Hand-over note after my visit to the city's public buildings department

Their own crews reglaze schools, stations and offices. They will tender for a walk-behind, battery-driven robot that lifts glass panes by vacuum and sets them in place, run by one person. Neighbouring cities may buy on the same contract, so plan for 150 a year.

What the tender will ask, with proof for each point:

- Lift 800 kg with the pane's near face 750 mm ahead of the front wheels, and 400 kg at 2,000 mm.
- Bring a 400 kg pane's centre to 4,000 mm above the floor.
- Pass a tipping test at 125% of both loads.
- Panes over 400 kg measure at least 2,500 x 1,800 mm, smooth and dry.
- Take panes from a rack or a trestle, turn them from landscape to portrait, and set them ahead or in a wall beside the machine. Line them up over 100 mm sideways without driving.
- EN 13155: if any one part of the vacuum supply fails, the rest still holds the pane with a factor of 2.
- If power fails, the pane stays gripped and nothing sinks. The crew must be able to lower it without power.
- Pass 1,200 mm doorways unladen. Goods lifts limit the length, parked, to 3,500 mm, and the net mass to 1,600 kg.
- Drive at 3.5 km/h empty, and climb and hold 6% ramps with a pane.
- 24 V, like the rest of their fleet, with 3,200 W for the travel and lifting motors together. Charge within 10 hours from their 230 V leads, which end in C13 connectors.
- Work in rain and site dust, IP54.

We build site handling machines. In house we have welding, machining, plate and tube cutting, folding, coating and assembly. Our suppliers cover castings, forgings, rubber and plastics, gears, hydraulics, vacuum and electronics.

---

**Two loads, one tipping line**

The machine tips about its front axle. With 400 mm tyres, the axle lies 200 mm behind the front of the wheels. At the brief's limits, 800 kg at 0.95 m asks 7.5 kN·m and 400 kg at 2.2 m asks 8.6 kN·m. The light, distant pane therefore sets the ballast, and the heavy one sets the lifting torque and the grip.

**A long arm in a short machine**

A fixed arm loses at once. With the pane 2.2 m ahead of the axle and the tiller 2.05 m behind it, the machine would be 4.25 m long. A single telescope stage in the same drawn-in length would need about 1,120 mm of stroke and would leave only some 110 mm between the centres of its pads. A 400 kg pane would then press them with over 80 kN. A longer outer tube, up to the length limit, would cure that, but the 800 kg pane would start 1.45 m ahead of the axle and ask 11.4 kN·m, more than the far pane.

I take two stages of 700 mm. Fully out, the outer joint's pads still stand about 530 mm apart between centres, and the pane's 10.8 kN·m there becomes 20 kN on the rear pad and 24 kN on the front one. The tubes are S355, 180 x 140, 150 x 110 and 120 x 80, all with 8 mm walls. They slide on sixteen shimmed PA6 pads. With 800 kg and the boom in, the pane puts 9.9 kN·m on the inner tube at the middle tube's mouth. Over 79 cm³ that is about 125 MPa.

The boom pivots 1,200 mm up and 1,520 mm behind the axle, and luffs from -25 to 65 degrees. A 90/50 cylinder at 18 MPa, less 5% for seals, pushes with 109 kN.

| Boom | Arm | Torque | The 800 kg pane asks |
|---|---|---|---|
| -25° | 332 mm | 36 kN·m | 19 kN·m |
| level | 375 mm | 41 kN·m | 20 kN·m |
| 65° | 215 mm | 23 kN·m | 10 kN·m |

The rest lifts the boom and head.

**Ballast against the mass limit**

Twenty-six steel plates of about 30 kg hang beside the column, 777 kg in all. Their centre is 1.51 m behind the axle, which gives 11.5 kN·m. I estimate that 1.9 kN stays on the rear wheel with 400 kg fully out, and that the machine tips at 535 kg.

The whole machine comes to about 1,840 kg, 240 kg over the limit. Taking that out of the ballast would remove 3.6 kN·m, while only 1.9 kN x 1.7 m = 3.2 kN·m is in hand at full reach. I keep the ballast and report the miss, and ask the buyer whether ten plates may ride up separately, with two people to lift them: 1,840 - 10 x 30 = 1,540 kg. The tie bars are threaded 110 mm into the stacks, so that their nuts also clamp the eight plates that stay on each side; threads for the full stack alone would end 90 mm short of them. The 60 kg left must also cover the front brakes and the added load or drive called for below, so the machine has to be weighed with them.

Two legs swing out by hand and put castors 1,170 mm from the centreline. They brace the machine when a pane hangs to one side.

**Sideways without driving**

A slide at the wrist would be the obvious way to line up a pane. Fully out, a 40 kg slide there would ask over 50 kg more ballast. Instead the whole chassis slides 60 mm each way along its front axle. A 40/25 cylinder pulls with 13 kN against roughly 3 kN of friction in the bushes. The price is at the braked rear wheel: it stays put, so the machine may swing about it by 60 / 1,700, or 2 degrees.

The axle is 50 mm 42CrMo4 in bronze bushes. With 800 kg straight ahead the front carries 2,640 x 9.81 - 5,000 = 20.9 kN. At the end of the shift, the longer overhang bends the axle with 2.95 kN·m, or 240 MPa.

This rules out a transaxle in front, which would grip better. The single rear wheel steers, drives and brakes:

- **Climbing:** a 6% ramp asks 1.55 kN plus rolling resistance. The 1,200 W motor's peak of 430 N·m gives 2.9 kN at the tread, but its rated 144 N·m gives only 0.96 kN, so a long ramp heats it.
- **Holding:** the spring brake gives 16 x 40 / 0.15 = 4.3 kN.
- **Grip:** this is the real limit. A load cell over the wheel stops travel below 3.5 kN, so a heavy pane travels only with the boom in. The brake shares this limit: 1.55 / 3.5 asks a friction of 0.44, which a wet floor may not give, so the front wheels need spring brakes too. Each side has to hold 1.55 kN x 0.2 m / 2 = 155 N·m. Where such a brake fits still has to be worked out, as only 7.5 mm lie between the axle bracket and the inner tyre. These brakes only help to hold: climbing asks the rear wheel for the same 1.55 kN plus rolling resistance, so on a wet ramp it may spin. More load on that wheel, or a drive in the front wheels too within the same 1,200 W, must be worked out before release.

**Holding the glass**

A 300 mm cup seals on about 294 mm. At -60 kPa it pulls 4.1 kN, and at a friction of 0.5 it holds 2.0 kN on an upright pane. Six cups would give a factor of 1.56 on 800 kg. Eight give 16.3 kN, a factor of 2.1. They cover 1,660 x 1,040 mm, inside the smallest heavy pane.

Two circuits feed four cups each, spread about the pane's middle. One circuit alone keeps the factor of 2 only up to 400 kg upright. Sixteen cups would cure that, but their mass would sit at the worst lever, so eight more must go on a frame fitted only for heavier panes, which stay close in; the tilt has to be tested with it. Its clamps, its hoses to both circuits and its mass still have to be worked out. Both factors of 2 have only 4% in hand at an assumed friction of 0.5, and the brief promises only the panes over 400 kg dry. Friction has to be measured on dry and wet glass before release; where it falls short, the lighter panes need more cup area as well, and the ballast a new sum. The model below lacks this frame, the front brakes, the added load or drive for climbing and the swivel's latch and pin switch, and can't be released without them.

**Turning a pane three ways**

- **Tilt:** an 80/40 cylinder works a rocker and links through 180 degrees. At the ends of travel I estimate 3.2 kN·m against 2.8 needed, which has to be tested.
- **Swivel:** the head swings 90 degrees each way by hand on a 40 mm pin, and a spring pin locks it every 30 degrees. There is no motor or damper, so it may be swung only while that pin stands plumb. Off plumb an unlocked pane would swing into someone, so a latch must keep the spring pin in whenever the swivel is off plumb, and every drive must stay dead while it is out. The angle at which the latch lets go, and a switch on the pin with its lead, still have to be worked out and tried.
- **Rotation:** a worm slewing drive gives about 800 N·m, and twice that at its controller's limit. An 800 kg pane gripped 100 mm off its centre asks 785 N·m, which leaves that reserve for starting it.

**When something fails**

The cylinders have holding valves, the worm locks itself and the brake is spring-applied. The vacuum valves grip without power, with tanks and check valves behind them. A hand valve on the lift cylinder lowers the boom. From a steep angle this also carries the pane outward, where over 535 kg tips the machine, so a hand pump first draws the telescope in. It sits beside the valves, behind a cover on the column, and the telescope's valve is latched by hand. From fully out, the rod sides of the two stages take 1.76 l, or about 290 strokes of 6 cm³. Drawn in, 800 kg asks 8.5 kN·m about the front axle, against the 13 kN·m at which 535 kg tips the machine fully out.

The load cell also sounds the alarm at 1.8 kN and leaves only motions that bring the pane in or down. A pressure switch on the lift cylinder guards the structure.

**What 150 a year asks of the pieces**

No casting or pressing tool pays back on the frame. Plates are laser or plasma cut from S355, tubes are sawn, and both are welded. Bearing seats and the holes for the 30 and 40 mm pins are finished after welding, so distortion does not reach them. The chassis is a box closed by a 4 mm belly plate with drain holes.

Pivot pins are turned from quenched and tempered 42CrMo4 and ground, in four diameters with three sizes of cap. The hood is vacuum formed in 3 mm ASA, with 3 degrees of draft and open at the rear. The cups are silicone moulded onto turned aluminium discs.

Cylinders, drives, pumps, valves, bearings, batteries and electronics are bought. The 2,000 W power pack delivers 5.5 l/min at 18 MPa, which is 1,650 W of oil.

**Hoses that follow the boom**

Vacuum hoses and the slewing cord hang in spirals from the left trough. An energy chain in the right trough carries the tilt hoses. The second telescope cylinder is fed through the first one's rod, which saves a second chain. The tiller cord crosses on the steering axis, so steering only twists it.

**Building and reaching it**

The welded frame gets its axle and wheels, then the fork, legs and ballast, then the units on the deck. The boom is nested on the bench and hung with its telescope cylinders in place. Its troughs, the head, hoses and covers follow. Four screws free the hood, and the mouth pads are re-shimmed from the front.

**Check against the brief**

- 800 kg at 750 mm: met, 882 mm with the boom level.
- 400 kg at 2,000 mm: met, 2,282 mm.
- Pane centre at 4,000 mm: met, about 4,450 mm.
- 125% tipping test: to be tested. The far case has 535 kg against 500. The load cell must be bypassed for it, and the pressure switch for 1,000 kg.
- Rack, trestle and setting ahead: to be tested. The tilt's -110 to 70 degrees cover upright and flat panes, but its torque at the ends is an estimate.
- Pane size and turning: met, as neither needs the swivel. The cups' 1,660 x 1,040 mm fit on 2,500 x 1,800 mm, and the head rotates 180 degrees each way.
- Setting beside the machine: missed, as the swivel isn't safe without a latch on its spring pin. With one, a pane can be set only at an angle, with the head swivelled 60 degrees, the machine at 30 degrees to the wall and the leg on that side folded. Parallel to the wall, the wheels reach 528 mm out and the cups only 392 mm.
- 100 mm sideways: to be tested. The stroke is 120 mm, but the machine may also swing by up to 2 degrees each way about its braked rear wheel.
- EN 13155 with one circuit lost: missed for upright panes over 400 kg; not shown for lighter ones until the friction is measured, above all on wet glass.
- Power failure and lowering: to be tested, also with a pane over 535 kg high up, where the hand pump first draws the telescope in.
- Doorway: met, 1,055 mm over the tyres with the head turned on end.
- Length: met, about 3,130 mm with the boom in and level and the tiller upright.
- Mass: missed, about 1,840 kg.
- Speed: met by calculation, 4.0 km/h.
- 6% ramps: missed on wet floors, for want of front brakes to hold and of sure grip at the rear wheel to climb; to be tested with the brakes and the better grip, and for the motor's heat. Far out, a pane is set only from level ground.
- 24 V and 3,200 W: met, 1,200 + 2,000 W.
- Charging: 120 Ah / 18 A = 6.7 h plus the final stage, to be tested. The C14 inlet takes their C13 leads.
- IP54: to be tested. The control box is gasketed. The hood is open at the rear, so the contactor, fuses, charger, pump motor and vacuum pumps can't rely on it: each has a housing of IP54 or better, as have the motors and switches outside, and rubber boots cover the open studs.

design.py (build123d, millimetres) builds the pieces and their assembly, and ends with product, the parts list, where each made piece names the folder of its shop programs. Its other words: bodies: what moves as one, the first standing still; joins: how the copies of a body hold; joints: a tree, each at 0 in the pose drawn; stops: copies that meet at the end of a range; loops: pins that close a linkage; couples: gears, screws, belts and cables; rolls: how it runs on the floor; springs: their two ends; cables: drawn only; order: each copy with the way it comes from, and how far; show: about six seconds of the product at work; along: threaded on before the wire is fixed; carries: the load of its use; yearly: how many are made in a year; spec: the ratings, loads, sizes and flows of such a product; drives: what moves each axis; tools: tool points with their payload; unit: two parts of one bought reducer or screw. Part 1 of 6:

FILE: design.py
"""Walk-behind glazing robot with eight vacuum cups, 800 kg."""

import math
from functools import cache

from build123d import *


X, Y, Z = Vector(1, 0, 0), Vector(0, 1, 0), Vector(0, 0, 1)
BOTH = (-1, 1)  # left, right


def polar(r, degrees, centre=(0, 0)):
    return (centre[0] + r * math.cos(math.radians(degrees)), centre[1] + r * math.sin(math.radians(degrees)))


def circle_of(d, count, start=0):
    return [polar(d / 2, start + 360 * k / count) for k in range(count)]


def lobe(centre, r):
    """In an outline: the edge runs round this centre at radius r."""
    return (*centre, r, "lobe")


LUFF, LUFF_RANGE = 24, (-25, 65)  # boom above the level
STAGE_OUT, STAGE_STROKE = 50, 700  # each of the two telescope stages
TILT, TILT_RANGE = 6, (-110, 70)  # head against the boom
SWIVEL_RANGE = 90
SHIFT = 60  # side shift each way
STEER, STEER_RANGE = 35, 80
TILLER_LEAN, TILLER_FOLD = 10, 60
LEG_SWING = 90

# ---- Stock and fits
SHEET, THIN, PLATE, THICK, HEAVY = 2, 8, 12, 20, 25
SHIM = 1  # as drawn; packs of 0.1 to 2 set the tail pads, the swivel and the taper bearings
PIN_PLAY = 0.3  # a lightly loaded pin in a cut hole
SLIP = 0.05  # off a shaft that runs in a bush, and over a hole that is bored for a pin
WELD_GAP = 0.4  # round a boss in a cut hole
LEAD = 1  # lead-in chamfers
RELIEF_W, RELIEF_T, RELIEF_R = 4, 0.6, 0.8  # undercut at a ground pin's head
CLEAR = {3: 3.4, 4: 4.5, 5: 5.5, 6: 6.6, 8: 9, 10: 11, 12: 13.5, 20: 21, 24: 25}  # clearance holes
PITCH = {3: 0.5, 4: 0.7, 5: 0.8, 6: 1, 8: 1.25, 10: 1.5, 12: 1.75, 16: 2, 20: 2.5, 24: 3, 30: 3.5}
G14, G14_PITCH = 13.16, 1.337  # pipe thread G1/4
G18, G18_PITCH = 9.73, 0.907  # pipe thread G1/8
BUSH_OD, BUSH_GRIP = {20: 23, 30: 34, 40: 44}, 0.04  # wrapped bushes, ISO 3547, which are this much over their seats
CAPS = {40: (55, 8, 10), 30: (45, 7, 10), 20: (30, 5, 6), 16: (30, 5, 6)}  # pin: head and cap diameter, thickness, screw
CAP_SCREW_L = {10: 25, 6: 16}
CAP_THREAD = {16: (29, 38), 10: (22, 28), 6: (15, 19)}  # depth of thread and of its hole
HEAD_FLAT, KEEPER, KEEPER_GAP = 5, (12, 30, 5), 0.5  # a bar welded beside the flat on its head keeps each large pin from turning

# ---- Front axle and wheels
TYRE_D, TYRE_W, RIM_D, RIM_T, TREAD_BLOCKS = 400, 95, 210, 4, 30  # 4.00-8 solid tyre
AXLE_Z = TYRE_D / 2
TRACK_X = 425  # middle of a pair of wheels
AXLE_D, JOURNAL_D, BRACKET_X = 50, 40, 295
AXLE_STEP, AXLE_FILLET, BRACKET_BOSS_D, BRACKET_BOSS_L, BRACKET_LIP = 350, 2, 70, 72, 10  # inside the wheels
AXLE_BUSH_L, AXLE_BUSH_LAND, AXLE_BUSH_PLAY, AXLE_BUSH_PRESS = 40, 10, (0.1, 0.3), 0.07  # its bore widens to both ends as the axle bends
BEARING_OD, BEARING_T, BEARING_CUP = 68, 19, 14.5  # taper roller bearing 32008
BEARING_SEAT, BEARING_BACKING_D, SEAL_W, SEAL_D = 28, 58, 8, 50
BEARING_BORE = BEARING_OD - 0.06  # the cups are pressed in
HUB_D, HUB_L, HUB_FLANGE_D, HUB_FLANGE_T = 90, 120, 160, 15
WHEEL_BOLTS = circle_of(130, 5, 90)
CONE_BACK = HUB_L / 2 - BEARING_SEAT + BEARING_T
END_DRAW = 2  # the journal is this much shorter than what its end screw clamps
AXLE_END = TRACK_X + CONE_BACK - END_DRAW
AXLE_SPACER_L, CONE_SPACER_L = TRACK_X - CONE_BACK - AXLE_STEP - BRACKET_LIP, HUB_L - 2 * BEARING_SEAT - SHIM
GUIDE, GUIDE_D = (120, 180), 20  # y, z of the bar that keeps the axle from turning
SHIFT_AT = (60, 300)  # y, z of the shift cylinder
SHIFT_LUG_GAP, SHIFT_LUG_REACH, SHIFT_LUG_R = 40, 28, 22
BRACKET_OUTLINE = [lobe((0, AXLE_Z), 48), lobe(GUIDE, 26), (104, 332, 10), (14, 332, 10)]
SHIFT_LUG_OUTLINE = [(0, -SHIFT_LUG_R), lobe((SHIFT_LUG_REACH, 0), SHIFT_LUG_R), (0, SHIFT_LUG_R)]

# ---- Chassis (outlines in y, z)
BODY_X, BODY_FRONT, BODY_LOW, FRONT_TOP = 310, 230, 125, 430
INSIDE_X = BODY_X - THIN
ARC_CENTRE, SIDE_R, HOOD_R = (1080, -680), 1365, 1450  # the curve of side plates and hood
SIDE_ARC_Y, SIDE_HEEL = (320, 1290), 1215
FRAME_LOW, DECK_Z = 145, 260
DECK_TOP = DECK_Z + PLATE
BULKHEAD_Y, BULKHEAD_TOP, BEAM_Y = 1200, 590, 1040
STRINGER_X, NOSE_Y = 163, -92
STRINGER_OUTLINE = [(NOSE_Y, FRAME_LOW), (BULKHEAD_Y, FRAME_LOW), (BULKHEAD_Y, DECK_Z), (BODY_FRONT, DECK_Z), (BODY_FRONT, 340),
                    (SHIFT_AT[0] + 15, 340), (SHIFT_AT[0] + 15, 284, 8), (SHIFT_AT[0] - 15, 284, 8), (SHIFT_AT[0] - 15, 340), (10, 340, 10), (NOSE_Y, 250)]
BELLY_T, BELLY_HOLE_D, BELLY_HOLES = 4, 150, [(0, 340 + 190 * k) for k in range(4)]  # the frame's floor; the box is coated and drains through its holes
BELLY_DRAIN, BELLY_DRAIN_D = (145, 1180), 12  # for the cell on each side of the column
AXLE_TUBE_D, AXLE_TUBE_L, WIPER_D, WIPER_W = 75, 366, 60, 7
BUMPER_X, BUMPER_TOP, BUMPER_NOTCH = 180, 240, (48, 190)  # notch: half its width, height of its floor
NOSE_SCREWS = [(-145, 229), (145, 229)]
NOSE_COVER = [(NOSE_Y - THIN - SHEET / 2, 217), (NOSE_Y - THIN - SHEET / 2, 335), (130, 427), (BODY_FRONT - 1, 427)]  # middle of the sheet
NOSE_SIDE_LOW, NOSE_LEDGE = 246, (12, 12, 340)  # the cover's rear edge lies on the ledge
SHIFT_HOSE_HOLE, SHIFT_HOSE_D = (100, 385), 50  # in the front plate
HOOD_SLOPE, HOOD_L, HOOD_T = 10, 1070, 3  # the rim's slope; the hood is drawn standing on its rim
HOOD_X, HOOD_TOP_X, HOOD_DRAFT, HOOD_BROW, HOOD_EDGE_R = 301.5, 255, 3, 30, 12
HOOD_NOTCH_X, HOOD_NOTCH_Y, HOOD_NOTCH_R = 62, 850, 30
HOOD_SCREWS = [(520, 30), (900, 30)]
WELL_NUT_D, WELL_NUT_HEAD = 13, 2.5
SIDE_UNIT_AT, SIDE_UNIT_SCREWS = (995, 470), [(-35, 0), (35, 0)]
SIDE_UNIT = (110, 80, 30)  # the terminal box and the slewing controller, inside the side plates

# ---- Column and tail
PIVOT = (1520, 1200)
COLUMN_X = 53  # inside of the cheeks
COLUMN_OUT = COLUMN_X + PLATE
LIFT_FOOT = (1135, 320)
TAIL_LOW, TAIL_TOP, TAIL_END = 385, 590, 1890  # the tail is as long as the rated loads ask
COLUMN_FRONT, COLUMN_REAR = [(1280, 640), (1385, 1150)], [(1530, TAIL_TOP), (1570, 1190)]
COLUMN_OUTLINE = [(BEAM_Y + PLATE, FRAME_LOW), (1400, FRAME_LOW, 20), (1560, TAIL_LOW, 60), (TAIL_END, TAIL_LOW, 6), (TAIL_END, TAIL_TOP, 6), (*COLUMN_REAR[0], 20), lobe(PIVOT, 50),
                  (*COLUMN_FRONT[1], 30), (*COLUMN_FRONT[0], 30), (1170, 600, 20), (1170, 400, 20), (BEAM_Y + PLATE, 370, 20)]
WEB_INSET, FRONT_WEB_L, REAR_WEB_L = 10, 500, 540
GAUGES, GAUGE_THREAD, GAUGE_PITCH = [(0, 390), (0, 470)], 16, 1.5  # on the rear web
PIVOT_BOSS_D, PIVOT_BOSS_L = 65, 139
CHEEK_HOLE, CHEEK_HOLE_D = (1420, 690), 70  # hoses and cables cross the column here
STEER_Y, STEER_TUBE_D = 1700, 90  # the wheelbase
TAIL_PLATE_Y = (1590, TAIL_END - WEB_INSET)
TIE_BARS, TIE_BAR_D = [(1440, 490), (1783, 490)], 30
WEIGHTS = 13  # plates a side
WEIGHT_OUTLINE = [(1222, FRAME_LOW, 10), (1480, FRAME_LOW, 10), (1520, TAIL_LOW, 110), (TAIL_END, TAIL_LOW, 10), (TAIL_END, TAIL_TOP, 10), (1283, TAIL_TOP, 10)]
WEIGHT_X = COLUMN_OUT + WEIGHTS * THICK
TIE_WASHER, TIE_NUT = (56, 31, 4), (46, 25.6)  # ISO 7089 and ISO 4032, M30
TIE_THREAD_X, TIE_BAR_X = WEIGHT_X - 5 * THICK - 10, WEIGHT_X + 52  # the nuts clamp a stack from 6 under to 19 over its size: coated plate to EN 10029 A; and also one without its outer five plates

# ---- Rear wheel, fork and tiller (about the steering axis)
DRIVE_D, DRIVE_W = 300, 125
DRIVE_CROWN_R = 120  # a round tread steers lightly
DRIVE_Z, HANGER_X, CROWN_Z, CROWN_Y = DRIVE_D / 2, -82, 330, 80
DRIVE_BOLTS, BRAKE_D = circle_of(150, 6), 96
HANGER_OUTLINE = [lobe((0, DRIVE_Z), 95), (CROWN_Y - 10, CROWN_Z), (10 - CROWN_Y, CROWN_Z)]
HANGER_OUT, CROWN_TOP = HANGER_X - HEAVY, CROWN_Z + HEAVY
CROWN_OUTLINE = [(HANGER_OUT - 10, -CROWN_Y, 10), (95, -CROWN_Y, 30), (95, CROWN_Y, 30), (HANGER_OUT - 10, CROWN_Y, 10)]
PEG_D, PEG_L, PEG_R = 20, 26, 75
PEG_ANGLE = STEER_RANGE + 2 * math.degrees(math.asin(PEG_D / 2 / PEG_R))
# The kingpin slides in both bearings, so that the tail's weight passes through a load cell under the lower one; the upper one is a ball bearing, which adds no thrust
KINGPIN_D, KINGPIN_STEP_Z, KINGPIN_FILLETS, KINGPIN_PILOT_L = 50, 550, (4, 3), 10  # fillets: at the flange, at the step
KINGPIN_FLANGE_D, KINGPIN_FLANGE_T, KINGPIN_BOLTS = 100, 16, circle_of(80, 8, 22.5)
STEER_BEARING_OD, STEER_CONE_T, STEER_CUP_T, TOP_BEARING_T = 80, 20, 15.5, 18  # taper roller bearing 32010 below, ball bearing 6208 above
STEER_SEAT, STEER_BORE, STEER_BACKING_D, SEAL_RING_D = 29, STEER_BEARING_OD - 0.03, 70, 60  # both seats are N7
LOAD_CELL_D, LOAD_CELL_H, LOAD_CELL_LEAD = 84, 14, 135  # its lead leaves at this angle, clear of the pegs
LOAD_CELL_Z = CROWN_TOP + KINGPIN_FLANGE_T
LOWER_CONE_Z, TOP_BEARING_Z = TAIL_LOW + STEER_SEAT - STEER_CONE_T, TAIL_TOP - STEER_SEAT
BLOCK_W, BLOCK_H, BLOCK_Z, BLOCK_BORE = 60, 45, 596, JOURNAL_D + 0.1
KEY_W, KEY_H, KEY_L, KEY_DEPTH = 12, 8, 32, 5  # DIN 6885 A
TILLER_PIVOT, TILLER_W, TILLER_WALL, TILLER_L, TILLER_TAIL = (75, 655), 40, 3, 500, 25
TILLER_BOSS_D, TILLER_STOP_D, TILLER_STOP_AT = 25, 16, 55
TILLER_CABLE_AT, TILLER_CABLE_D = 120, 20
TILLER_STOPS = [polar((TILLER_W + TILLER_STOP_D) / 2, 90 - lean + side * 90, polar(TILLER_STOP_AT, 90 - lean, TILLER_PIVOT)) for lean, side in ((TILLER_LEAN, 1), (TILLER_LEAN + TILLER_FOLD, -1))]
STRUT_FOOT, STRUT_AT, STRUT_CLOSED, STRUT_EYE_W = (152, 620), 250, 185, 10  # gas spring
TILLER_SWITCH_AT = polar(53, 90 - TILLER_LEAN - TILLER_FOLD / 2, TILLER_PIVOT)  # it sees the tiller from 18 to 62 degrees of lean
TILLER_SWITCH_D, TILLER_SWITCH_L, TILLER_SWITCH_GAP, SWITCH_NUT_H = 12, 50, 2, 6
TILLER_EAR_OUTLINE = [(-22, BLOCK_Z + 6, 5), lobe(STRUT_FOOT, 18), lobe(TILLER_SWITCH_AT, 18), lobe(TILLER_STOPS[0], 18), (-22, BLOCK_Z + BLOCK_H - 6, 5)]
SHOULDER_L, SHOULDER_THREAD = 12, 11  # ISO 7379
HANDLE_SCREWS = (TILLER_L - 15, TILLER_L - 40)
HANDLE_BEND, HANDLE_X, HANDLE_L = 35, 190, 210

# ---- Support legs (about their pivots, for the right one)
LEG_PIVOT, LEG_W, LEG_H, LEG_WALL, LEG_Z = (380, 340), 50, 60, 4, 150
LEG_TAIL, LEG_L, LEG_LOCK_R, CASTOR_AT = 55, 830, 40, 790
LEG_BUSH_FLANGE, LEG_GAP = 1.5, 63.5
LEG_LUG_Z = LEG_Z - LEG_BUSH_FLANGE - PLATE
LEG_IN = BODY_X - LEG_PIVOT[0]
LEG_LUG_OUTLINE = [(LEG_IN, -45), lobe((0, 0), LEG_W / 2), (-20, 55, 10), (LEG_IN, 55)]
LOCK, LOCK_D, LOCK_TAB_Z, LOCK_TAB_Y = (-45, 730), 16, 204, 35
BOSS_D, LOCK_BOSS_D, BOSS_TOP, KNOB_Z = 32, 28, 245, 367
SHANK_D, SPINDLE_D, SPINDLE_NUT_D, LOCK_L = 20, 24, 35, 93  # the shanks carry the knobs; the lock pin reaches through both lugs
CASTOR_TOP, CASTOR_D, CASTOR_W, CASTOR_H, CASTOR_TRAIL, CASTOR_THREAD = 148, 80, 40, 110, 25, 16

# ---- Boom (outlines in u along it from the pivot, v up from the pivot; drawn retracted)
BOOM_V, BOOM_WALL = 145, 8
OUTER, MIDDLE, INNER = (140, 180, -70, 1280), (110, 150, -40, 1325), (80, 120, -10, 1770)  # width, height, from, to
LIFT_EYE, LIFT_BOSS_D, LIFT_BOSS_L = (375, 5), 65, 40
EAR_OUTLINE = [lobe((0, 0), 52), (190, 80, 15), (190, 205, 15), (-55, 205, 15)]
LIFT_LUG_OUTLINE = [lobe(LIFT_EYE, 48), (470, -25, 20), (565, 55, 10), (565, 150, 15), (270, 150, 15), (270, 70, 15)]
LUG_WEB = [(472, -8), (546, 55)]
COLLAR_RIM, YOKE_TOP = 18, 340
RAM_X, RAM_V, RAM_CLOSED, RAM_NOSE = 32, 295, 930, 75  # the two telescope cylinders
RAM_EYE_U = MIDDLE[3] - RAM_CLOSED
RAM_LUG_GAP, RAM_FLANGE, RAM_FLANGE_T = 22, 72, 15
RAM_LUG_OUTLINE = [(RAM_EYE_U - 125, BOOM_V + OUTER[1] / 2), (RAM_EYE_U + 25, BOOM_V + OUTER[1] / 2), lobe((RAM_EYE_U, RAM_V), 25)]
RAM_BOLTS = [(a * 26, b * 26) for a in BOTH for b in BOTH]
ROD_COLLAR_U = MIDDLE[3] + RAM_NOSE
ROD_PORTS, ROD_BLOCK = [(-10, 66), (14, 66)], (48, 77, 880, 920)  # the first stage's rod feeds the second stage: width, top, from, to
PAD_T, PAD_L, PAD_LEAD, PAD_SCREW_PITCH = 5.8, 100, 2, 44  # with its shim, 0.2 of play on each side
MOUTH_PAD_W, MOUTH_FLANGE_T, MOUTH_FLANGE_H, MOUTH_SCREW_H = 68, 10, 29, 17
MOUTH_SHIM_T, MOUTH_HOLE_D = 2, 11  # packs of 0.2 to 4 take up the tubes' scatter and wear, and the wide holes let the pad follow
MOUTH_PAD_T = PAD_T + SHIM - MOUTH_SHIM_T
WASHER_D, WASHER_T = 17, 3  # DIN 6340
TAIL_PAD_W, TAIL_PAD_AT = 40, 60
TROUGH_X, TROUGH_W, TROUGH_V, TROUGH_H, TROUGH_U = 92, 72, 38, 72, (250, 1270)
TROUGH_POSTS, POST_V, POST_D = (640, 1150), 88, 20
CHAIN_X, CHAIN_D, CHAIN_R, CHAIN_BEND_U, CHAIN_FIXED_U = -TROUGH_X - TROUGH_W / 2, 35, 75, 390, 1140  # the energy chain in the right trough is long enough for 1500 of travel
CHAIN_END_L, CHAIN_END_T, CHAIN_END_SCREWS, CHAIN_MOVING_U = 50, 3, [(-10, 35), (10, 35)], 445
ARM_W, ARM_WALL, ARM_U = 40, 3, (CHAIN_MOVING_U + 10, ROD_COLLAR_U + THICK + 10)  # the tube that takes the chain's hoses on to the inner boom
CHAIN_V = TROUGH_V + SHEET + 18
ARM_V = CHAIN_V + 2 * CHAIN_R
BOOM_DRAIN_D = 24  # a half-round notch in the end plate's lower edge lets rain out of the raised boom
SLOPE_SCREWS, SLOPE_SWITCH = [(-27, 0), (27, 0)], (40, 50, 25)  # on the boom's end

# ---- Nose and tilt linkage (u, v from the wrist pin)
WRIST = (2150, 85)
NOSE_X, PACKER_T, PACKER_L, PACKER_H = 50, 10, 210, 76
PACKER_SLOT = (170, 44)  # each cheek is welded to its packer round the inside of this slot
ROCKER_PIVOT, ROCKER_L, LINK_L, TILT_EYE, TILT_ANCHOR = (-160, 10), 225, 220, (50, 140), (-860, 350)
NOSE_OUTLINE = [lobe((0, 0), 45), (-330, 378, 40), lobe(TILT_ANCHOR, 38), (-500, 262, 30), (-500, 160, 30), (-610, 125, 15), (-610, 0, 15), (-380, -45, 60)]
NOSE_END_U, NOSE_END_V = INNER[3] - WRIST[0], (-32, 126)  # a plate shuts the tube, and two webs close a box between the cheeks for the swivelled pane's torque
NOSE_FLOOR_L, NOSE_WEB_L, NOSE_WEB_SLOPE = 200, 205, 45
LINK_X, ROCKER_X, LINK_R, LINK_BOW = 17.5, 30, 30, 35
NOSE_BOSS_L, WRIST_BOSS_D, ROCKER_BOSS_D = 99, 60, 50

# ---- Swivel (y forward from the wrist pin, z up)
KINGPIN_Y, KINGPIN_TUBE_L, THRUST_T = 120, 156, 3
TILT_PLATE_TOP = KINGPIN_TUBE_L / 2 - PLATE
TILT_PLATE_OUTLINE = [lobe((0, 0), 44), (70, -TILT_PLATE_TOP, 20), (KINGPIN_Y + 20, -TILT_PLATE_TOP), (KINGPIN_Y + 20, TILT_PLATE_TOP), (58, TILT_PLATE_TOP), (58, 104, 8), lobe(TILT_EYE, LINK_R)]
QUADRANT_R, INDEX_R, INDEX_D, INDEX_STEP = 92, 68, 20, 30  # the swivel's spring lock
INDEX_TRAVEL, INDEX_STEM_D, INDEX_COLLAR_T, INDEX_POST, INDEX_KNOB, INDEX_NOSE, INDEX_PLAY = 28, 12, 4, 58, 90, 4, 0.1
INDEX_POSTS = [(s * 26, INDEX_R) for s in BOTH]
INDEX_SPRING_OD, INDEX_SPRING_WIRE, INDEX_SPRING_COILS, INDEX_SPRING_FREE = 22, 1.6, 8, 70
YOKE_Z, YOKE_REACH = KINGPIN_TUBE_L / 2 + THRUST_T + SHIM + 0.1, 95
YOKE_OUTLINE = [lobe((0, 0), 40), (66, YOKE_REACH), (-66, YOKE_REACH)]
INDEX_LUG_OUTLINE, INDEX_LUG_Z = [lobe((0, INDEX_R), 20), (36, YOKE_REACH), (-36, YOKE_REACH)], TILT_PLATE_TOP - 1 - THICK  # under the quadrant, so that the pin is held at both ends
SWIVEL_STOP_AT, SWIVEL_STOP_L = (74, -30), 52
SWIVEL_STOP = SWIVEL_RANGE + math.degrees(math.asin((YOKE_REACH - ROCKER_X - PLATE - SWIVEL_STOP_L) / (KINGPIN_Y - SWIVEL_STOP_AT[0] + PEG_D / 2)))
HOSE_BUSH_BORE, HOSE_BUSH_FLANGE = 17, (25, 1.5)  # the vacuum hoses leave through the lower yoke plate
BASE_OUTLINE = [(a * 105, b * 115, 35) for a, b in ((-1, -1), (1, -1), (1, 1), (-1, 1))]

# ---- Head (x right, y up, z forward from the slewing drive's foot)
SLEW_H, SLEW_D, SLEW_RING_D, SLEW_RACE_D, SLEW_BORE = 80, 316, 296, 198, 120
SLEW_INNER_BOLTS, SLEW_OUTER_BOLTS = circle_of(150, 12, 15), circle_of(260, 12)
PILOT_H, SEAT_PROUD, HUB_PLATE_T = 3, 2, 14  # both of the drive's seats are faced after welding, and each has a pilot
WORM_Y, WORM_Z, WORM_D, WORM_X, WORM_RATIO = -171, 34, 44, 110, 61
UNION_D, UNION_SCREWS, UNION_HOSES, UNION_HOSE_D = 70, [(0, -25), (0, 25)], [(-22, 0), (22, 0)], 18
TUBE, TUBE_WALL, MANIFOLD_WALL, VENT_D = 60, 3, 4, 6
RAIL_HOLE_X, RAIL_HOLE_D = 310, 25  # hoses cross to the other side within the rails
LADDER_BACK = SLEW_H + SEAT_PROUD
LADDER_Z, HUB_FRONT = LADDER_BACK + TUBE / 2, SLEW_H + HUB_PLATE_T
RAIL_Y, RUNGS, CUP_X, CUP_Y, ARM_END = 180, (185, 500), (240, 680), 370, 495
CLAMP_W, CLAMP_T, CLAMP_BOLTS = 92, 5, [(a * 35, b * 35) for a in BOTH for b in BOTH]  # four bolts clamp each cup bar to a rail's end
HUB_HOLE_D = 206
STRAP_ANGLE, STRAP_W, STRAP_T, STRAP_POST, STRAP_POST_D = 60, 37.5, 5, 38, 22
UNION_SLOT_W = 38.2  # the coated strap lies loosely in it
RUNG_INLET, RUNG_OUTLETS = -55, (-110, -70, 70, 110)
CUP_D, CUP_STANDOFF = 300, 75  # the lips stand this far ahead of the ladder
LIP_Z = LADDER_BACK + TUBE + CUP_STANDOFF
DISC_D, DISC_FRONT, DISC_T, DISC_BOSS_D, DISC_BOSS = 268, 12, 10, 32, 44  # depths behind the lip
PORT_R, PORT_HOLE_D = 75, 20
STEM_D, STEM_THREAD, STEM_RELIEF_D, STEM_RELIEF_W, STEM_COLLAR_D, CUP_TRAVEL = 20, 16, 13, 4, 28, 12
CUP_BUSH_D, CUP_BUSH_FLANGE_D, CUP_BUSH_FLANGE_T = 25, 48, 3
SPRING_OD, SPRING_WIRE, SPRING_COILS, SPRING_FREE = 45, 4, 4, 60
SPRING_FITTED = CUP_STANDOFF - CUP_BUSH_FLANGE_T - DISC_FRONT - DISC_T

# ---- Cylinders: bore, rod, tube, closed length, neck, bare rod ahead of the gland, pin, eye, rear and rod eye widths, stroke
LIFT_RAM = (90, 50, 102, 723, 42, 47, 40, 70, 2 * COLUMN_X - 1, OUTER[0] - 2 * LIFT_BOSS_L - 1, 525)
TILT_RAM = (80, 40, 92, 567, 36, 53, 30, 56, NOSE_BOSS_L, 2 * LINK_X - 1, 365)
STAGE_RAM = (50, 30, 60, RAM_CLOSED, 28, RAM_NOSE, 20, 42, RAM_LUG_GAP - 1, 0, STAGE_STROKE)
SHIFT_RAM = (40, 25, 50, 342, 28, 79, 20, 40, SHIFT_LUG_GAP - 1, SHIFT_LUG_GAP - 1, 2 * SHIFT)
RAM_BASE, PISTON_L = 20, 40
LOWERING_AT, LOWERING_BLOCK, NEEDLE_D, NEEDLE_L = (-24, 58, 500), 28, 10, 12  # the emergency lowering valve, on the lift cylinder above the hood
LIFT_BLOCK, LIFT_BLOCK_PORTS, LOAD_SWITCH_AT = (50, 91, 60, 130), [(72, 78), (72, 112)], (72, 105)  # its counterbalance valve: width, top, from, to; y, z in its sides

# ---- Boxes on the column (x along the box, y up, z out from the column)
BOX_AT, BOX_L, BOX_H, BOX_D, BOX_LIP = (1405, 925), 230, 270, 170, 25
BOX_MOUNTS, BOX_UNIT_SCREWS = [(0, -102), (0, 102)], [(a * 35, y) for a in BOTH for y in (-86, 4)]
BOX_COVER_SCREWS = [(a * 90, b * 120) for a in BOTH for b in BOTH]
FRAME_T, GASKET_T, FRAME_RIM = 5, 2, 15  # the control box is welded shut and has a lid on a gasket
BOX_OPEN = BOX_D - SHEET - GASKET_T - FRAME_T
LID_SCREWS = [(a * (BOX_L / 2 - 9), b * (BOX_H / 2 - 9)) for a in (-1, 0, 1) for b in (-1, 0, 1) if a or b]
BOX_INLETS, ENTRY_PITCH, AERIAL_AT, BOX_OUTLET, GROMMET_D = [(a * 70, 110) for a in BOTH], 16, (0, 135), (70, 85), 50  # x, z in the left floor, and in the right roof
HOSE_WINDOW = (-95, 16, 95, 66)  # in the right floor
PORT_PITCH, LOWER_PORTS_Z, UPPER_PORTS_AT = 30, 50, (60, 62)  # of the valve bank
HORN_AT, ENTRY_LEADS = (0, 85), 17  # in the left floor; each cable entry also takes two thin leads
STOP_AT, KEY_AT, BUZZER_AT, PANEL_HOLE = (65, 60), (-10, 60), (-65, 60), 22.3
RECEIVER_AT, RECEIVER_SCREWS, RECEIVER_T = (60, 118), [(0, -15), (0, 15)], 34  # y, z in the front wall
BOARD_L, BOARD_W, BOARD_T, BOARD_Y, BOARD_POST, BOARD_HOLE_D, HEADER_H = 190, 90, 1.6, 70, 8, 3.2, 8
BOARD_HOLES = [(x, b * 40) for x in (-90, 14, 90) for b in BOTH]
BOARD_PLUGS = {"supply": (52, -37), "panel": (-12, -37), "boom": (-55, -37), "radio": (40, 37), "valves": (-38, 37), "release": (73, 37), "wheel": (-73, 37), "drive": (-3, 37)}

# ---- Under the hood, on the deck (x, y)
BATTERY, BATTERY_Y = (410, 180, 240), (735, 915)
BATTERY_STRAP_SCREWS, STRAP_FOOT, BATTERY_STOP = [(0, 618), (0, 1032)], 28, (12, 12, 300)
STRAP_PAD, STOP_PAD = (50, 170, 10), (12, 300, 7)  # as pressed; cases vary by 2, so they stand between foam on every side
PACK_Y, PACK_SCREWS = 490, [(x, y) for x in (20, 200) for y in (-85, 85)]
CHARGER_AT, CHARGER_SCREWS = (-20, 305), [(-120, 0), (120, 0)]
CONTACTOR_AT, FUSE_AT, SLEW_FUSE_AT, SMALL_SCREWS = (225, 320), (-230, 320), (155, 320), [(0, -45), (0, 45)]
VACUUM_PUMP_AT, VACUUM_PUMP_SCREWS = (260, 800), [(0, -95), (0, 95)]
TANK_AT, TANK_D, TANK_WALL, TANK_H, TANK_SCREWS = (205, 1105), 120, 3, 220, [(-72, -55), (72, 55)]
TANK_PORTS = circle_of(70, 3, 90)
INLET_AT, INLET_PLATE, INLET_CUT, INLET_SCREWS, EARTH_AT = (-260, 618), (70, 76, THIN), (27.5, 32), [(-20, 0), (20, 0)], (0, 34)  # IEC 60320 C14, on the left bulkhead; x, z


# ================================================================ Sketches and features

def outline(corners):
    """A face, anticlockwise through sharp corners (a, b), rounded corners (a, b, r) and lobes."""
    count = len(corners)
    centres, radii = [Vector(*c[:2]) for c in corners], [c[2] if len(c) == 4 else 0 for c in corners]
    sides = []
    for k in range(count):
        j = (k + 1) % count
        span = centres[j] - centres[k]
        out = span.normalized().rotate(Axis.Z, -math.degrees(math.acos((radii[k] - radii[j]) / span.length)))
        sides.append([centres[k] + out * radii[k], centres[j] + out * radii[j]])
    ways = [(b - a).normalized() for a, b in sides]
    edges = []
    for k, corner in enumerate(corners):
        if len(corner) == 3:
            back = corner[2] * math.tan(math.radians(ways[k - 1].get_angle(ways[k])) / 2)
            sides[k - 1][1], sides[k][0] = centres[k] - ways[k - 1] * back, centres[k] + ways[k] * back
    for k, corner in enumerate(corners):
        if len(corner) > 2:
            edges.append(Edge.make_tangent_arc(sides[k - 1][1], ways[k - 1], sides[k][0]))
        edges.append(Edge.make_line(*sides[k]))
    return Face(Wire(edges))


def oblong(a0, b0, a1, b1, r=0):
    return outline([(a, b, r) if r else (a, b) for a, b in ((a0, b0), (a1, b0), (a1, b1), (a0, b1))])


def centred(w, h, r=0, at=(0, 0)):
    return oblong(at[0] - w / 2, at[1] - h / 2, at[0] + w / 2, at[1] + h / 2, r)


def corner_r(wall):
    """Outside a cold-formed hollow tube, EN 10219."""
    return (2.5 if wall > 6 else 2) * wall


def hollow(w, h, wall, at=(0, 0)):
    """The section of such a tube."""
    return Face(centred(w, h, corner_r(wall), at).outer_wire(), [centred(w - 2 * wall, h - 2 * wall, corner_r(wall) - wall, at).outer_wire()])


def folded(line, t):
    """The section of a sheet bent along this middle line, with an inside radius of one thickness."""
    points = [Vector(*p) for p in line]
    ways = [(b - a).normalized() for a, b in zip(points, points[1:])]
    flanks = []
    for side in BOTH:
        flank = []
        for k, point in enumerate(points):
            before, after = ways[max(k - 1, 0)], ways[min(k, len(ways) - 1)]
            normal = Z.cross(before + after).normalized()
            corner = point + normal * (side * t / 2 / normal.dot(Z.cross(after)))
            turn = before.cross(after).Z
            flank.append((corner.X, corner.Y, t if turn * side > 0 else 2 * t) if 0 < k < len(ways) else (corner.X, corner.Y))
        flanks.append(flank)
    return outline(flanks[0] + flanks[1][::-1])


def turned(profile):
    """The half section (r, z) of a round piece, ready to revolve about z."""
    return Plane.XZ * outline(profile)


def ring_profile(od, bore, z0, z1, lead=0.5):
    r, b = od / 2, bore / 2
    return [(b + lead, z0), (r - lead, z0), (r, z0 + lead), (r, z1 - lead), (r - lead, z1), (b + lead, z1), (b, z1 - lead), (b, z0 + lead)]


def seated_profile(od, length, bore, steps):
    """A tube about z = 0 with the same seats (diameter, depth) in both ends, the widest first."""
    half, end, reached = length / 2, [(steps[0][0] / 2 + LEAD, 0)], LEAD
    for d, depth in steps:
        end += [(d / 2, reached), (d / 2, depth)]
        reached = depth
    end.append((bore / 2, reached))
    outside = [(od / 2 - LEAD, -half), (od / 2, LEAD - half), (od / 2, half - LEAD), (od / 2 - LEAD, half)]
    return outside + [(r, half - z) for r, z in end] + [(r, z - half) for r, z in end[::-1]]


def at(point, z=Z, x=None):
    """A place whose z axis points this way."""
    z = Vector(z)
    return Location(Plane(Vector(*point), Vector(x) if x is not None else X if abs(z.normalized().X) < 0.9 else Y, z))


def rod(point, way, d, length, mode=Mode.ADD):
    with Locations(at(point, way)):
        Cylinder(d / 2, length, align=(Align.CENTER, Align.CENTER, Align.MIN), mode=mode)


def bore(point, way, d, depth):
    rod(point, way, d, depth, Mode.SUBTRACT)


def block(x0, x1, y0, y1, z0, z1, r=0, mode=Mode.ADD):
    extrude(Pos(0, 0, z0) * oblong(x0, y0, x1, y1, r), z1 - z0, dir=Z, mode=mode)


def holes(points, d):
    """Through holes along z."""
    with Locations(*[tuple(p) for p in points]):
        Hole(d / 2)


def countersinks(points, top, screw):
    """For ISO 10642 screws."""
    with Locations(*[(*p, top) for p in points]):
        CounterSinkHole(CLEAR[screw] / 2, 1.12 * screw, counter_sink_angle=90)


def cut_plate(face, t, *groups):
    """A flat plate with groups of through holes: (points, diameter)."""
    with BuildPart() as plate:
        extrude(face, t, dir=Z)
        for points, d in groups:
            holes(points, d)
    return plate.part


def revolved(profile):
    with BuildPart() as piece:
        revolve(turned(profile), Axis.Z)
    return piece.part


def round_bar(d, length):
    with BuildPart() as bar:
        rod((0, 0, 0), Z, d, length)
    return bar.part


# ================================================================ Where the links stand

def side(x, a=0, b=0):
    """For a plate drawn in y, z: it lies from x to the right."""
    return at((x, a, b), X, Y)


def cross(y, a=0, b=0):
    """For a plate drawn in x, z: it lies from y toward -y."""
    return at((a, y, b), -Y, X)


def pair(x, t):
    """Two such side plates, with their inner faces at -x and x."""
    return [side(-x - t), side(x)]


def toward(x, a, b):
    """z points from a to b, which are given in y, z."""
    return at((x, *a), (0, b[0] - a[0], b[1] - a[1]), X)


def rotated(point, degrees, centre=(0, 0)):
    return polar(math.hypot(*point), degrees + math.degrees(math.atan2(point[1], point[0])), centre)


def rocker_tip(tilt):
    eye = rotated(TILT_EYE, tilt)
    span = math.dist(eye, ROCKER_PIVOT)
    opening = math.acos((ROCKER_L ** 2 + span ** 2 - LINK_L ** 2) / (2 * ROCKER_L * span))
    return polar(ROCKER_L, math.degrees(math.atan2(eye[1] - ROCKER_PIVOT[1], eye[0] - ROCKER_PIVOT[0]) + opening), ROCKER_PIVOT)


def lift_eye(luff):
    u, v = rotated(LIFT_EYE, luff)
    return (PIVOT[0] - u, PIVOT[1] + v)


def heading(a, b):
    return math.degrees(math.atan2(b[1] - a[1], b[0] - a[0]))


def strut_top(lean):
    return polar(STRUT_AT, 90 - lean, TILLER_PIVOT)


def arc_z(y, r):
    return ARC_CENTRE[1] + math.sqrt(r * r - (y - ARC_CENTRE[0]) ** 2)


def spot(place, *point):
    return (place * Pos(*point)).position


def way(place, direction):
    return spot(place, *direction) - place.position


WORLD = Location()
HOOD = Pos(0, BODY_FRONT, FRONT_TOP + 1) * Rot(HOOD_SLOPE, 0, 0)
HUBS = [at((s * TRACK_X, 0, AXLE_Z), X * s, Y * s) for s in BOTH]
LEGS = [Pos(s * LEG_PIVOT[0], LEG_PIVOT[1], 0) for s in BOTH]
CASTORS = [leg * Pos(0, CASTOR_AT, CASTOR_TOP) for leg in LEGS]
BOXES = [at((s * COLUMN_OUT, *BOX_AT), X * s, Y * s) for s in BOTH]
FORK = Pos(0, STEER_Y, 0) * Rot(0, 0, STEER)
DRIVE = FORK * side(0, 0, DRIVE_Z)
TILLER = FORK * Pos(0, *TILLER_PIVOT) * Rot(-TILLER_LEAN, 0, 0)
HANDLE = TILLER * Pos(0, 0, TILLER_L)
STRUT_X = BLOCK_W / 2 + THIN + SHOULDER_L / 2
STRUT_L = math.dist(STRUT_FOOT, strut_top(TILLER_LEAN))
STRUT = FORK * toward(STRUT_X, STRUT_FOOT, strut_top(TILLER_LEAN))
BOOM = Pos(0, *PIVOT) * Rot(0, 0, 180) * Rot(LUFF, 0, 0)
STAGE_1, STAGE_2 = BOOM * Pos(0, STAGE_OUT, 0), BOOM * Pos(0, 2 * STAGE_OUT, 0)
NOSE = STAGE_2 * Pos(0, *WRIST)
TIP = rocker_tip(TILT)
ROCKER = NOSE * Pos(0, *ROCKER_PIVOT) * Rot(heading(ROCKER_PIVOT, TIP), 0, 0)
LINK = NOSE * Pos(0, *TIP) * Rot(heading(TIP, rotated(TILT_EYE, TILT)), 0, 0)
WRIST_FRAME = NOSE * Rot(TILT, 0, 0)
SWIVEL = WRIST_FRAME * Pos(0, KINGPIN_Y, 0)
HEAD = SWIVEL * at((0, YOKE_REACH + THICK, 0), Y, -X)
STRAP = HEAD * Rot(0, 0, STRAP_ANGLE)
CUP_SPOTS = [(s * x, t * CUP_Y) for t in BOTH for s in BOTH for x in CUP_X]
CUPS = [HEAD * at((x, y, LIP_Z), -Z, X if x < 0 else -X) for x, y in CUP_SPOTS]  # z runs back from the lip, x to the port
LIFT = toward(0, LIFT_FOOT, lift_eye(LUFF)) * Rot(0, 0, 180)
LIFT_L = math.dist(LIFT_FOOT, lift_eye(LUFF))
TILTER = NOSE * toward(0, TILT_ANCHOR, TIP) * Rot(0, 0, 180)
TILTER_L = math.dist(TILT_ANCHOR, TIP)
RAM_1 = BOOM * at((-RAM_X, RAM_EYE_U, RAM_V), Y, -X)
RAM_2 = STAGE_1 * at((RAM_X, ROD_COLLAR_U - RAM_CLOSED, RAM_V), Y, -X)
SHIFT_PINS = (STRINGER_X - SHIFT_LUG_REACH, SHIFT_LUG_REACH - BRACKET_X)
SHIFTER = at((SHIFT_PINS[0], *SHIFT_AT), -X, -Y)
FRONT_WEB = Pos(0, *COLUMN_FRONT[0]) * Rot(heading(*COLUMN_FRONT), 0, 0) * Pos(0, WEB_INSET, -WEB_INSET - THIN)
REAR_WEB = Pos(0, *COLUMN_REAR[0]) * Rot(heading(*COLUMN_REAR), 0, 0) * Pos(0, WEB_INSET, WEB_INSET)
TANKS = [Pos(s * TANK_AT[0], TANK_AT[1], DECK_TOP) for s in BOTH]
TANK_TOP = TANK_H + 2 * THIN
PACK = Pos(0, PACK_Y, DECK_TOP)
INLET = at((INLET_AT[0], BULKHEAD_Y + THIN, INLET_AT[1]), Y, -X)
INDEX = SWIVEL * Pos(0, INDEX_R, YOKE_Z + THICK)
BOARD = BOXES[0] * Pos(0, BOARD_Y, BOARD_POST)
RECEIVER = BOXES[0] * at((BOX_L / 2 - SHEET, *RECEIVER_AT), -X, Y)
SIDE_UNITS = [at((s * INSIDE_X, *SIDE_UNIT_AT), X * -s, Y) for s in BOTH]
SLOPE = BOOM * cross(OUTER[2] - THIN, 0, BOOM_V)
TILLER_SWITCH = FORK * side(TILLER_W / 2 + TILLER_SWITCH_GAP, *TILLER_SWITCH_AT)
LOAD_CELL = FORK * Pos(0, 0, LOAD_CELL_Z) * Rot(0, 0, LOAD_CELL_LEAD)
LOAD_SWITCH = LIFT * at((LIFT_BLOCK[0] / 2, *LOAD_SWITCH_AT), X)
CHAIN_ENDS = [BOOM * Pos(CHAIN_X, CHAIN_FIXED_U, TROUGH_V + SHEET), STAGE_2 * Pos(CHAIN_X, CHAIN_MOVING_U, ARM_V + ARM_W / 2 + CHAIN_END_T) * Rot(0, 180, 0)]


def around(tube, u, inward=0):
    """The four walls of a boom tube at u: z points out of the wall, y along the boom."""
    w, h = tube[0] / 2 - inward, tube[1] / 2 - inward
    return [at((a * w, u, BOOM_V + b * h), (a, 0, b), (b, 0, -a)) for a, b in ((0, -1), (1, 0), (0, 1), (-1, 0))]


MOUTHS = [(OUTER, OUTER[3] + PLATE), (MIDDLE, MIDDLE[3] + THICK)]
MOUTH_SHIMS = [place * wall for place, (tube, u) in zip((BOOM, STAGE_1), MOUTHS) for wall in around(tube, u, BOOM_WALL)]
TAIL_SHIMS = [place * wall for place, tube in ((STAGE_1, MIDDLE), (STAGE_2, INNER)) for wall in around(tube, tube[2] + TAIL_PAD_AT)]
MOUTH_PADS, TAIL_PADS = [shim * Pos(0, MOUTH_SHIM_T, -MOUTH_SHIM_T) for shim in MOUTH_SHIMS], [shim * Pos(0, 0, SHIM) for shim in TAIL_SHIMS]

# Each pivot pin: its diameter, its length under the head and its places (z along it, about its middle; x toward its keeper)
PINS = {"Boom pin": (40, OUTER[0] + 2 * PLATE, [BOOM * at((0, *p), -X, Z) for p in ((0, 0), LIFT_EYE)]),
        "Foot pin": (40, 2 * COLUMN_OUT, [at((0, *LIFT_FOOT), X, Z)]),
        "Wrist pin": (40, 2 * (NOSE_X + PLATE), [NOSE * at((0, 0, 0), X, -Y)]),
        "Swivel pin": (40, 2 * (YOKE_Z + THICK), [SWIVEL * Rot(0, 0, 90)]),
        "Nose pin": (30, 2 * (NOSE_X + PLATE), [NOSE * at((0, *ROCKER_PIVOT), X, -Y), NOSE * at((0, *TILT_ANCHOR), X, Y)]),
        "Link pin": (30, 2 * (ROCKER_X + PLATE), [ROCKER * at((0, ROCKER_L, 0), X, -Y), WRIST_FRAME * at((0, *TILT_EYE), X, -Vector(0, *TILT_EYE))]),
        "Ram pin": (20, RAM_LUG_GAP + 2 * THIN, [RAM_1 * side(0)]),
        "Shift pin": (20, SHIFT_LUG_GAP + 2 * PLATE, [at((x, *SHIFT_AT), Y) for x in SHIFT_PINS]),
        "Leg pin": (20, LEG_GAP + 2 * PLATE, [leg * Pos(0, 0, LEG_LUG_Z + PLATE + LEG_GAP / 2) for leg in LEGS]),
        "Tiller pin": (16, BLOCK_W + 2 * THIN, [TILLER * at((0, 0, 0), -X)])}
FLAT_X = {d: CAPS[d][0] / 2 - HEAD_FLAT for d in (30, 40)}


def pin_ends(*names):
    """Where the caps of these pins sit, facing outward."""
    return [place * at((0, 0, -PINS[name][1] / 2), -Z) for name in names for place in PINS[name][2]]


def keepers(*names):
    return [place * Pos(FLAT_X[PINS[name][0]] + KEEPER_GAP + KEEPER[0] / 2, 0, PINS[name][1] / 2) for name in names for place in PINS[name][2]]


LARGE_CAPS = pin_ends("Boom pin", "Foot pin", "Wrist pin", "Swivel pin") + [hub * Pos(0, 0, CONE_BACK) for hub in HUBS] + [FORK * Pos(0, 0, BLOCK_Z + BLOCK_H)]
TIE_ENDS = [at((s * WEIGHT_X, *p), X * s) for p in TIE_BARS for s in BOTH]
LOCKS = [leg * Pos(s * LOCK[0], LOCK[1], 0) for s, leg in zip(BOTH, LEGS)]
MEDIUM_CAPS = pin_ends("Nose pin", "Link pin") + [lock * Pos(0, 0, KNOB_Z) for lock in LOCKS] + [leg * Pos(0, CASTOR_AT, KNOB_Z) for leg in LEGS]
SMALL_CAPS = pin_ends("Ram pin", "Shift pin", "Leg pin", "Tiller pin")


# ================================================================ Pins and caps

def end_thread(z, inward, screw):
    bore((0, 0, z), inward, screw, CAP_THREAD[screw][0])
    bore((0, 0, z), inward, screw - PITCH[screw], CAP_THREAD[screw][1])


def pin_profile(name):
    d, length, _ = PINS[name]
    head, t, _ = CAPS[d]
    r, half = (d - SLIP) / 2, length / 2
    relief = [(r, half - RELIEF_W), (r - RELIEF_T, half - RELIEF_W / 2), (r - RELIEF_T, half, RELIEF_R)]
    return [(0, -half), (r - LEAD, -half), (r, LEAD - half), *relief, (head / 2, half), (head / 2, half + t - LEAD), (head / 2 - LEAD, half + t), (0, half + t)]


def headed_pin(name):
    d, length, _ = PINS[name]
    head, t, screw = CAPS[d]
    with BuildPart() as pin:
        revolve(turned(pin_profile(name)), Axis.Z)
        end_thread(-length / 2, Z, screw)
        if d in FLAT_X:
            block(FLAT_X[d], head, -head, head, length / 2, length / 2 + t, mode=Mode.SUBTRACT)
    return pin.part


def keeper():
    return cut_plate(centred(*KEEPER[:2]), KEEPER[2])


def make_pin_keeper():
    return keeper()


def make_nose_keeper():
    return keeper()


def make_boom_pin():
    return headed_pin("Boom pin")


def make_foot_pin():
    return headed_pin("Foot pin")


def make_wrist_pin():
    return headed_pin("Wrist pin")


def make_swivel_pin():
    return headed_pin("Swivel pin")


def make_nose_pin():
    return headed_pin("Nose pin")


def make_link_pin():
    return headed_pin("Link pin")


def make_ram_pin():
    return headed_pin("Ram pin")


def make_shift_pin():
    return headed_pin("Shift pin")


def make_leg_pin():
    return headed_pin("Leg pin")


def make_tiller_pin():
    return headed_pin("Tiller pin")


def pin_cap(d, t, screw):
    with BuildPart() as cap:
        rod((0, 0, 0), Z, d, t)
        countersinks([(0, 0)], t, screw)
    return cap.part


def make_large_cap():
    return pin_cap(*CAPS[40])


def make_medium_cap():
    return pin_cap(*CAPS[30])


def make_small_cap():
    return pin_cap(*CAPS[20])


# ================================================================ Front axle

AXLE_HALF = [((AXLE_D - SLIP) / 2, AXLE_STEP - 0.5), (AXLE_D / 2 - 0.5, AXLE_STEP), (JOURNAL_D / 2 - 0.005, AXLE_STEP, AXLE_FILLET), (JOURNAL_D / 2 - 0.005, AXLE_END - LEAD), (JOURNAL_D / 2 - LEAD, AXLE_END), (0, AXLE_END)]
AXLE_PROFILE = [(r, -z, *rounded) for r, z, *rounded in AXLE_HALF[::-1]] + AXLE_HALF
HUB_SEATS = seated_profile(HUB_D, HUB_L, BEARING_BACKING_D, [(BEARING_BORE, BEARING_SEAT)])
HUB_PROFILE = HUB_SEATS[:2] + [(HUB_D / 2, -HUB_FLANGE_T / 2), (HUB_FLANGE_D / 2, -HUB_FLANGE_T / 2), (HUB_FLANGE_D / 2, HUB_FLANGE_T / 2), (HUB_D / 2, HUB_FLANGE_T / 2)] + HUB_SEATS[2:]
AXLE_SPACER_PROFILE = ring_profile(SEAL_D, JOURNAL_D + 0.1, 0, AXLE_SPACER_L)
CONE_SPACER_PROFILE = ring_profile(SEAL_D, JOURNAL_D + 0.1, 0, CONE_SPACER_L)
AXLE_TUBE_PROFILE = seated_profile(AXLE_TUBE_D, AXLE_TUBE_L, AXLE_D + 2, [(WIPER_D, WIPER_W + AXLE_BUSH_L)])
BRACKET_SEAT, BRACKET_LIP_D = BRACKET_BOSS_L - BRACKET_LIP, JOURNAL_D + 2 * AXLE_FILLET + 0.5  # the end screw clamps the lip, both spacers and both cones against the axle's step

BRACKET_BOSS_PROFILE = [((AXLE_D + SLIP) / 2 + LEAD, 0), (BRACKET_BOSS_D / 2 - LEAD, 0), (BRACKET_BOSS_D / 2, LEAD), (BRACKET_BOSS_D / 2, BRACKET_BOSS_L - LEAD), (BRACKET_BOSS_D / 2 - LEAD, BRACKET_BOSS_L),
                        (BRACKET_LIP_D / 2, BRACKET_BOSS_L), (BRACKET_LIP_D / 2, BRACKET_SEAT), ((AXLE_D + SLIP) / 2, BRACKET_SEAT), ((AXLE_D + SLIP) / 2, LEAD)]
AXLE_BUSH_HALF = [((WIPER_D + AXLE_BUSH_PRESS) / 2, AXLE_BUSH_L / 2 - LEAD), (WIPER_D / 2 - LEAD, AXLE_BUSH_L / 2), ((AXLE_D + AXLE_BUSH_PLAY[1]) / 2, AXLE_BUSH_L / 2), ((AXLE_D + AXLE_BUSH_PLAY[0]) / 2, AXLE_BUSH_LAND / 2)]
AXLE_BUSH_PROFILE = [(r, -z) for r, z in AXLE_BUSH_HALF[::-1]] + AXLE_BUSH_HALF
NIPPLE_THREAD = 6


def make_axle():
    with BuildPart() as axle:
        revolve(turned(AXLE_PROFILE), Axis.Z)
        for s in BOTH:
            end_thread(s * AXLE_END, Z * -s, 10)
    return axle.part


def make_guide_bar():
    with BuildPart() as bar:
        rod((0, 0, -BRACKET_X), Z, GUIDE_D, 2 * BRACKET_X)
        for s in BOTH:
            end_thread(s * BRACKET_X, Z * -s, 10)
    return bar.part


def make_axle_bracket():
    return cut_plate(outline(BRACKET_OUTLINE), THICK, ([(0, AXLE_Z)], BRACKET_BOSS_D + WELD_GAP), ([GUIDE], CLEAR[10]))


def make_bracket_boss():
    return revolved(BRACKET_BOSS_PROFILE)


def make_shift_lug():
    return cut_plate(outline(SHIFT_LUG_OUTLINE), PLATE, ([(SHIFT_LUG_REACH, 0)], 20 + PIN_PLAY))


def make_axle_spacer():
    return revolved(AXLE_SPACER_PROFILE)


def make_cone_spacer():
    return revolved(CONE_SPACER_PROFILE)


def make_axle_bush():
    return revolved(AXLE_BUSH_PROFILE)


def make_hub():
    with BuildPart() as hub:
        revolve(turned(HUB_PROFILE), Axis.Z)
        holes(WHEEL_BOLTS, CLEAR[12])
    return hub.part


def make_axle_tube():
    with BuildPart() as tube:
        revolve(turned(AXLE_TUBE_PROFILE), Axis.Z)
        bore((0, 0, 0), -X, NIPPLE_THREAD, AXLE_TUBE_D)  # the nipple is reached through the bumper's notch
    return tube.part


# ================================================================ Chassis

def make_stringer():
    return cut_plate(outline(STRINGER_OUTLINE), PLATE, ([(0, AXLE_Z)], AXLE_TUBE_D + WELD_GAP), ([GUIDE], BUSH_OD[GUIDE_D]))


def make_side_plate():
    front, rear = [(y, arc_z(y, SIDE_R)) for y in SIDE_ARC_Y]
    with BuildPart() as plate:
        with BuildSketch():
            with BuildLine():
                Polyline(front, (BODY_FRONT, FRONT_TOP + 2), (BODY_FRONT, BODY_LOW), (SIDE_HEEL, BODY_LOW), rear)
                RadiusArc(front, rear, SIDE_R)
            make_face()
        extrude(amount=THIN, dir=Z)
        holes([rotated(p, HOOD_SLOPE, (BODY_FRONT, FRONT_TOP + 1)) for p in HOOD_SCREWS] + shifted(SIDE_UNIT_SCREWS, SIDE_UNIT_AT), CLEAR[6])
    return plate.part


def make_front_plate():
    with BuildPart() as plate:
        block(-INSIDE_X, INSIDE_X, FRAME_LOW, FRONT_TOP, 0, THIN)
        for s in BOTH:  # it straddles the stringers
            x = s * (STRINGER_X + PLATE / 2)
            block(x - (PLATE + WELD_GAP) / 2, x + (PLATE + WELD_GAP) / 2, FRAME_LOW, DECK_Z, 0, THIN, mode=Mode.SUBTRACT)
        holes([SHIFT_HOSE_HOLE], SHIFT_HOSE_D)
    return plate.part


def make_bumper():
    x, floor = BUMPER_NOTCH
    face = outline([(-BUMPER_X, FRAME_LOW, 10), (BUMPER_X, FRAME_LOW, 10), (BUMPER_X, BUMPER_TOP), (x, BUMPER_TOP), (x, floor, 5), (-x, floor, 5), (-x, BUMPER_TOP), (-BUMPER_X, BUMPER_TOP)])
    return cut_plate(face, THIN, (NOSE_SCREWS, 6))


def make_cross_beam():
    return cut_plate(oblong(-STRINGER_X, FRAME_LOW, STRINGER_X, DECK_Z), PLATE)


def shifted(points, *centres):
    return [(c[0] + x, c[1] + y) for c in centres for x, y in points]
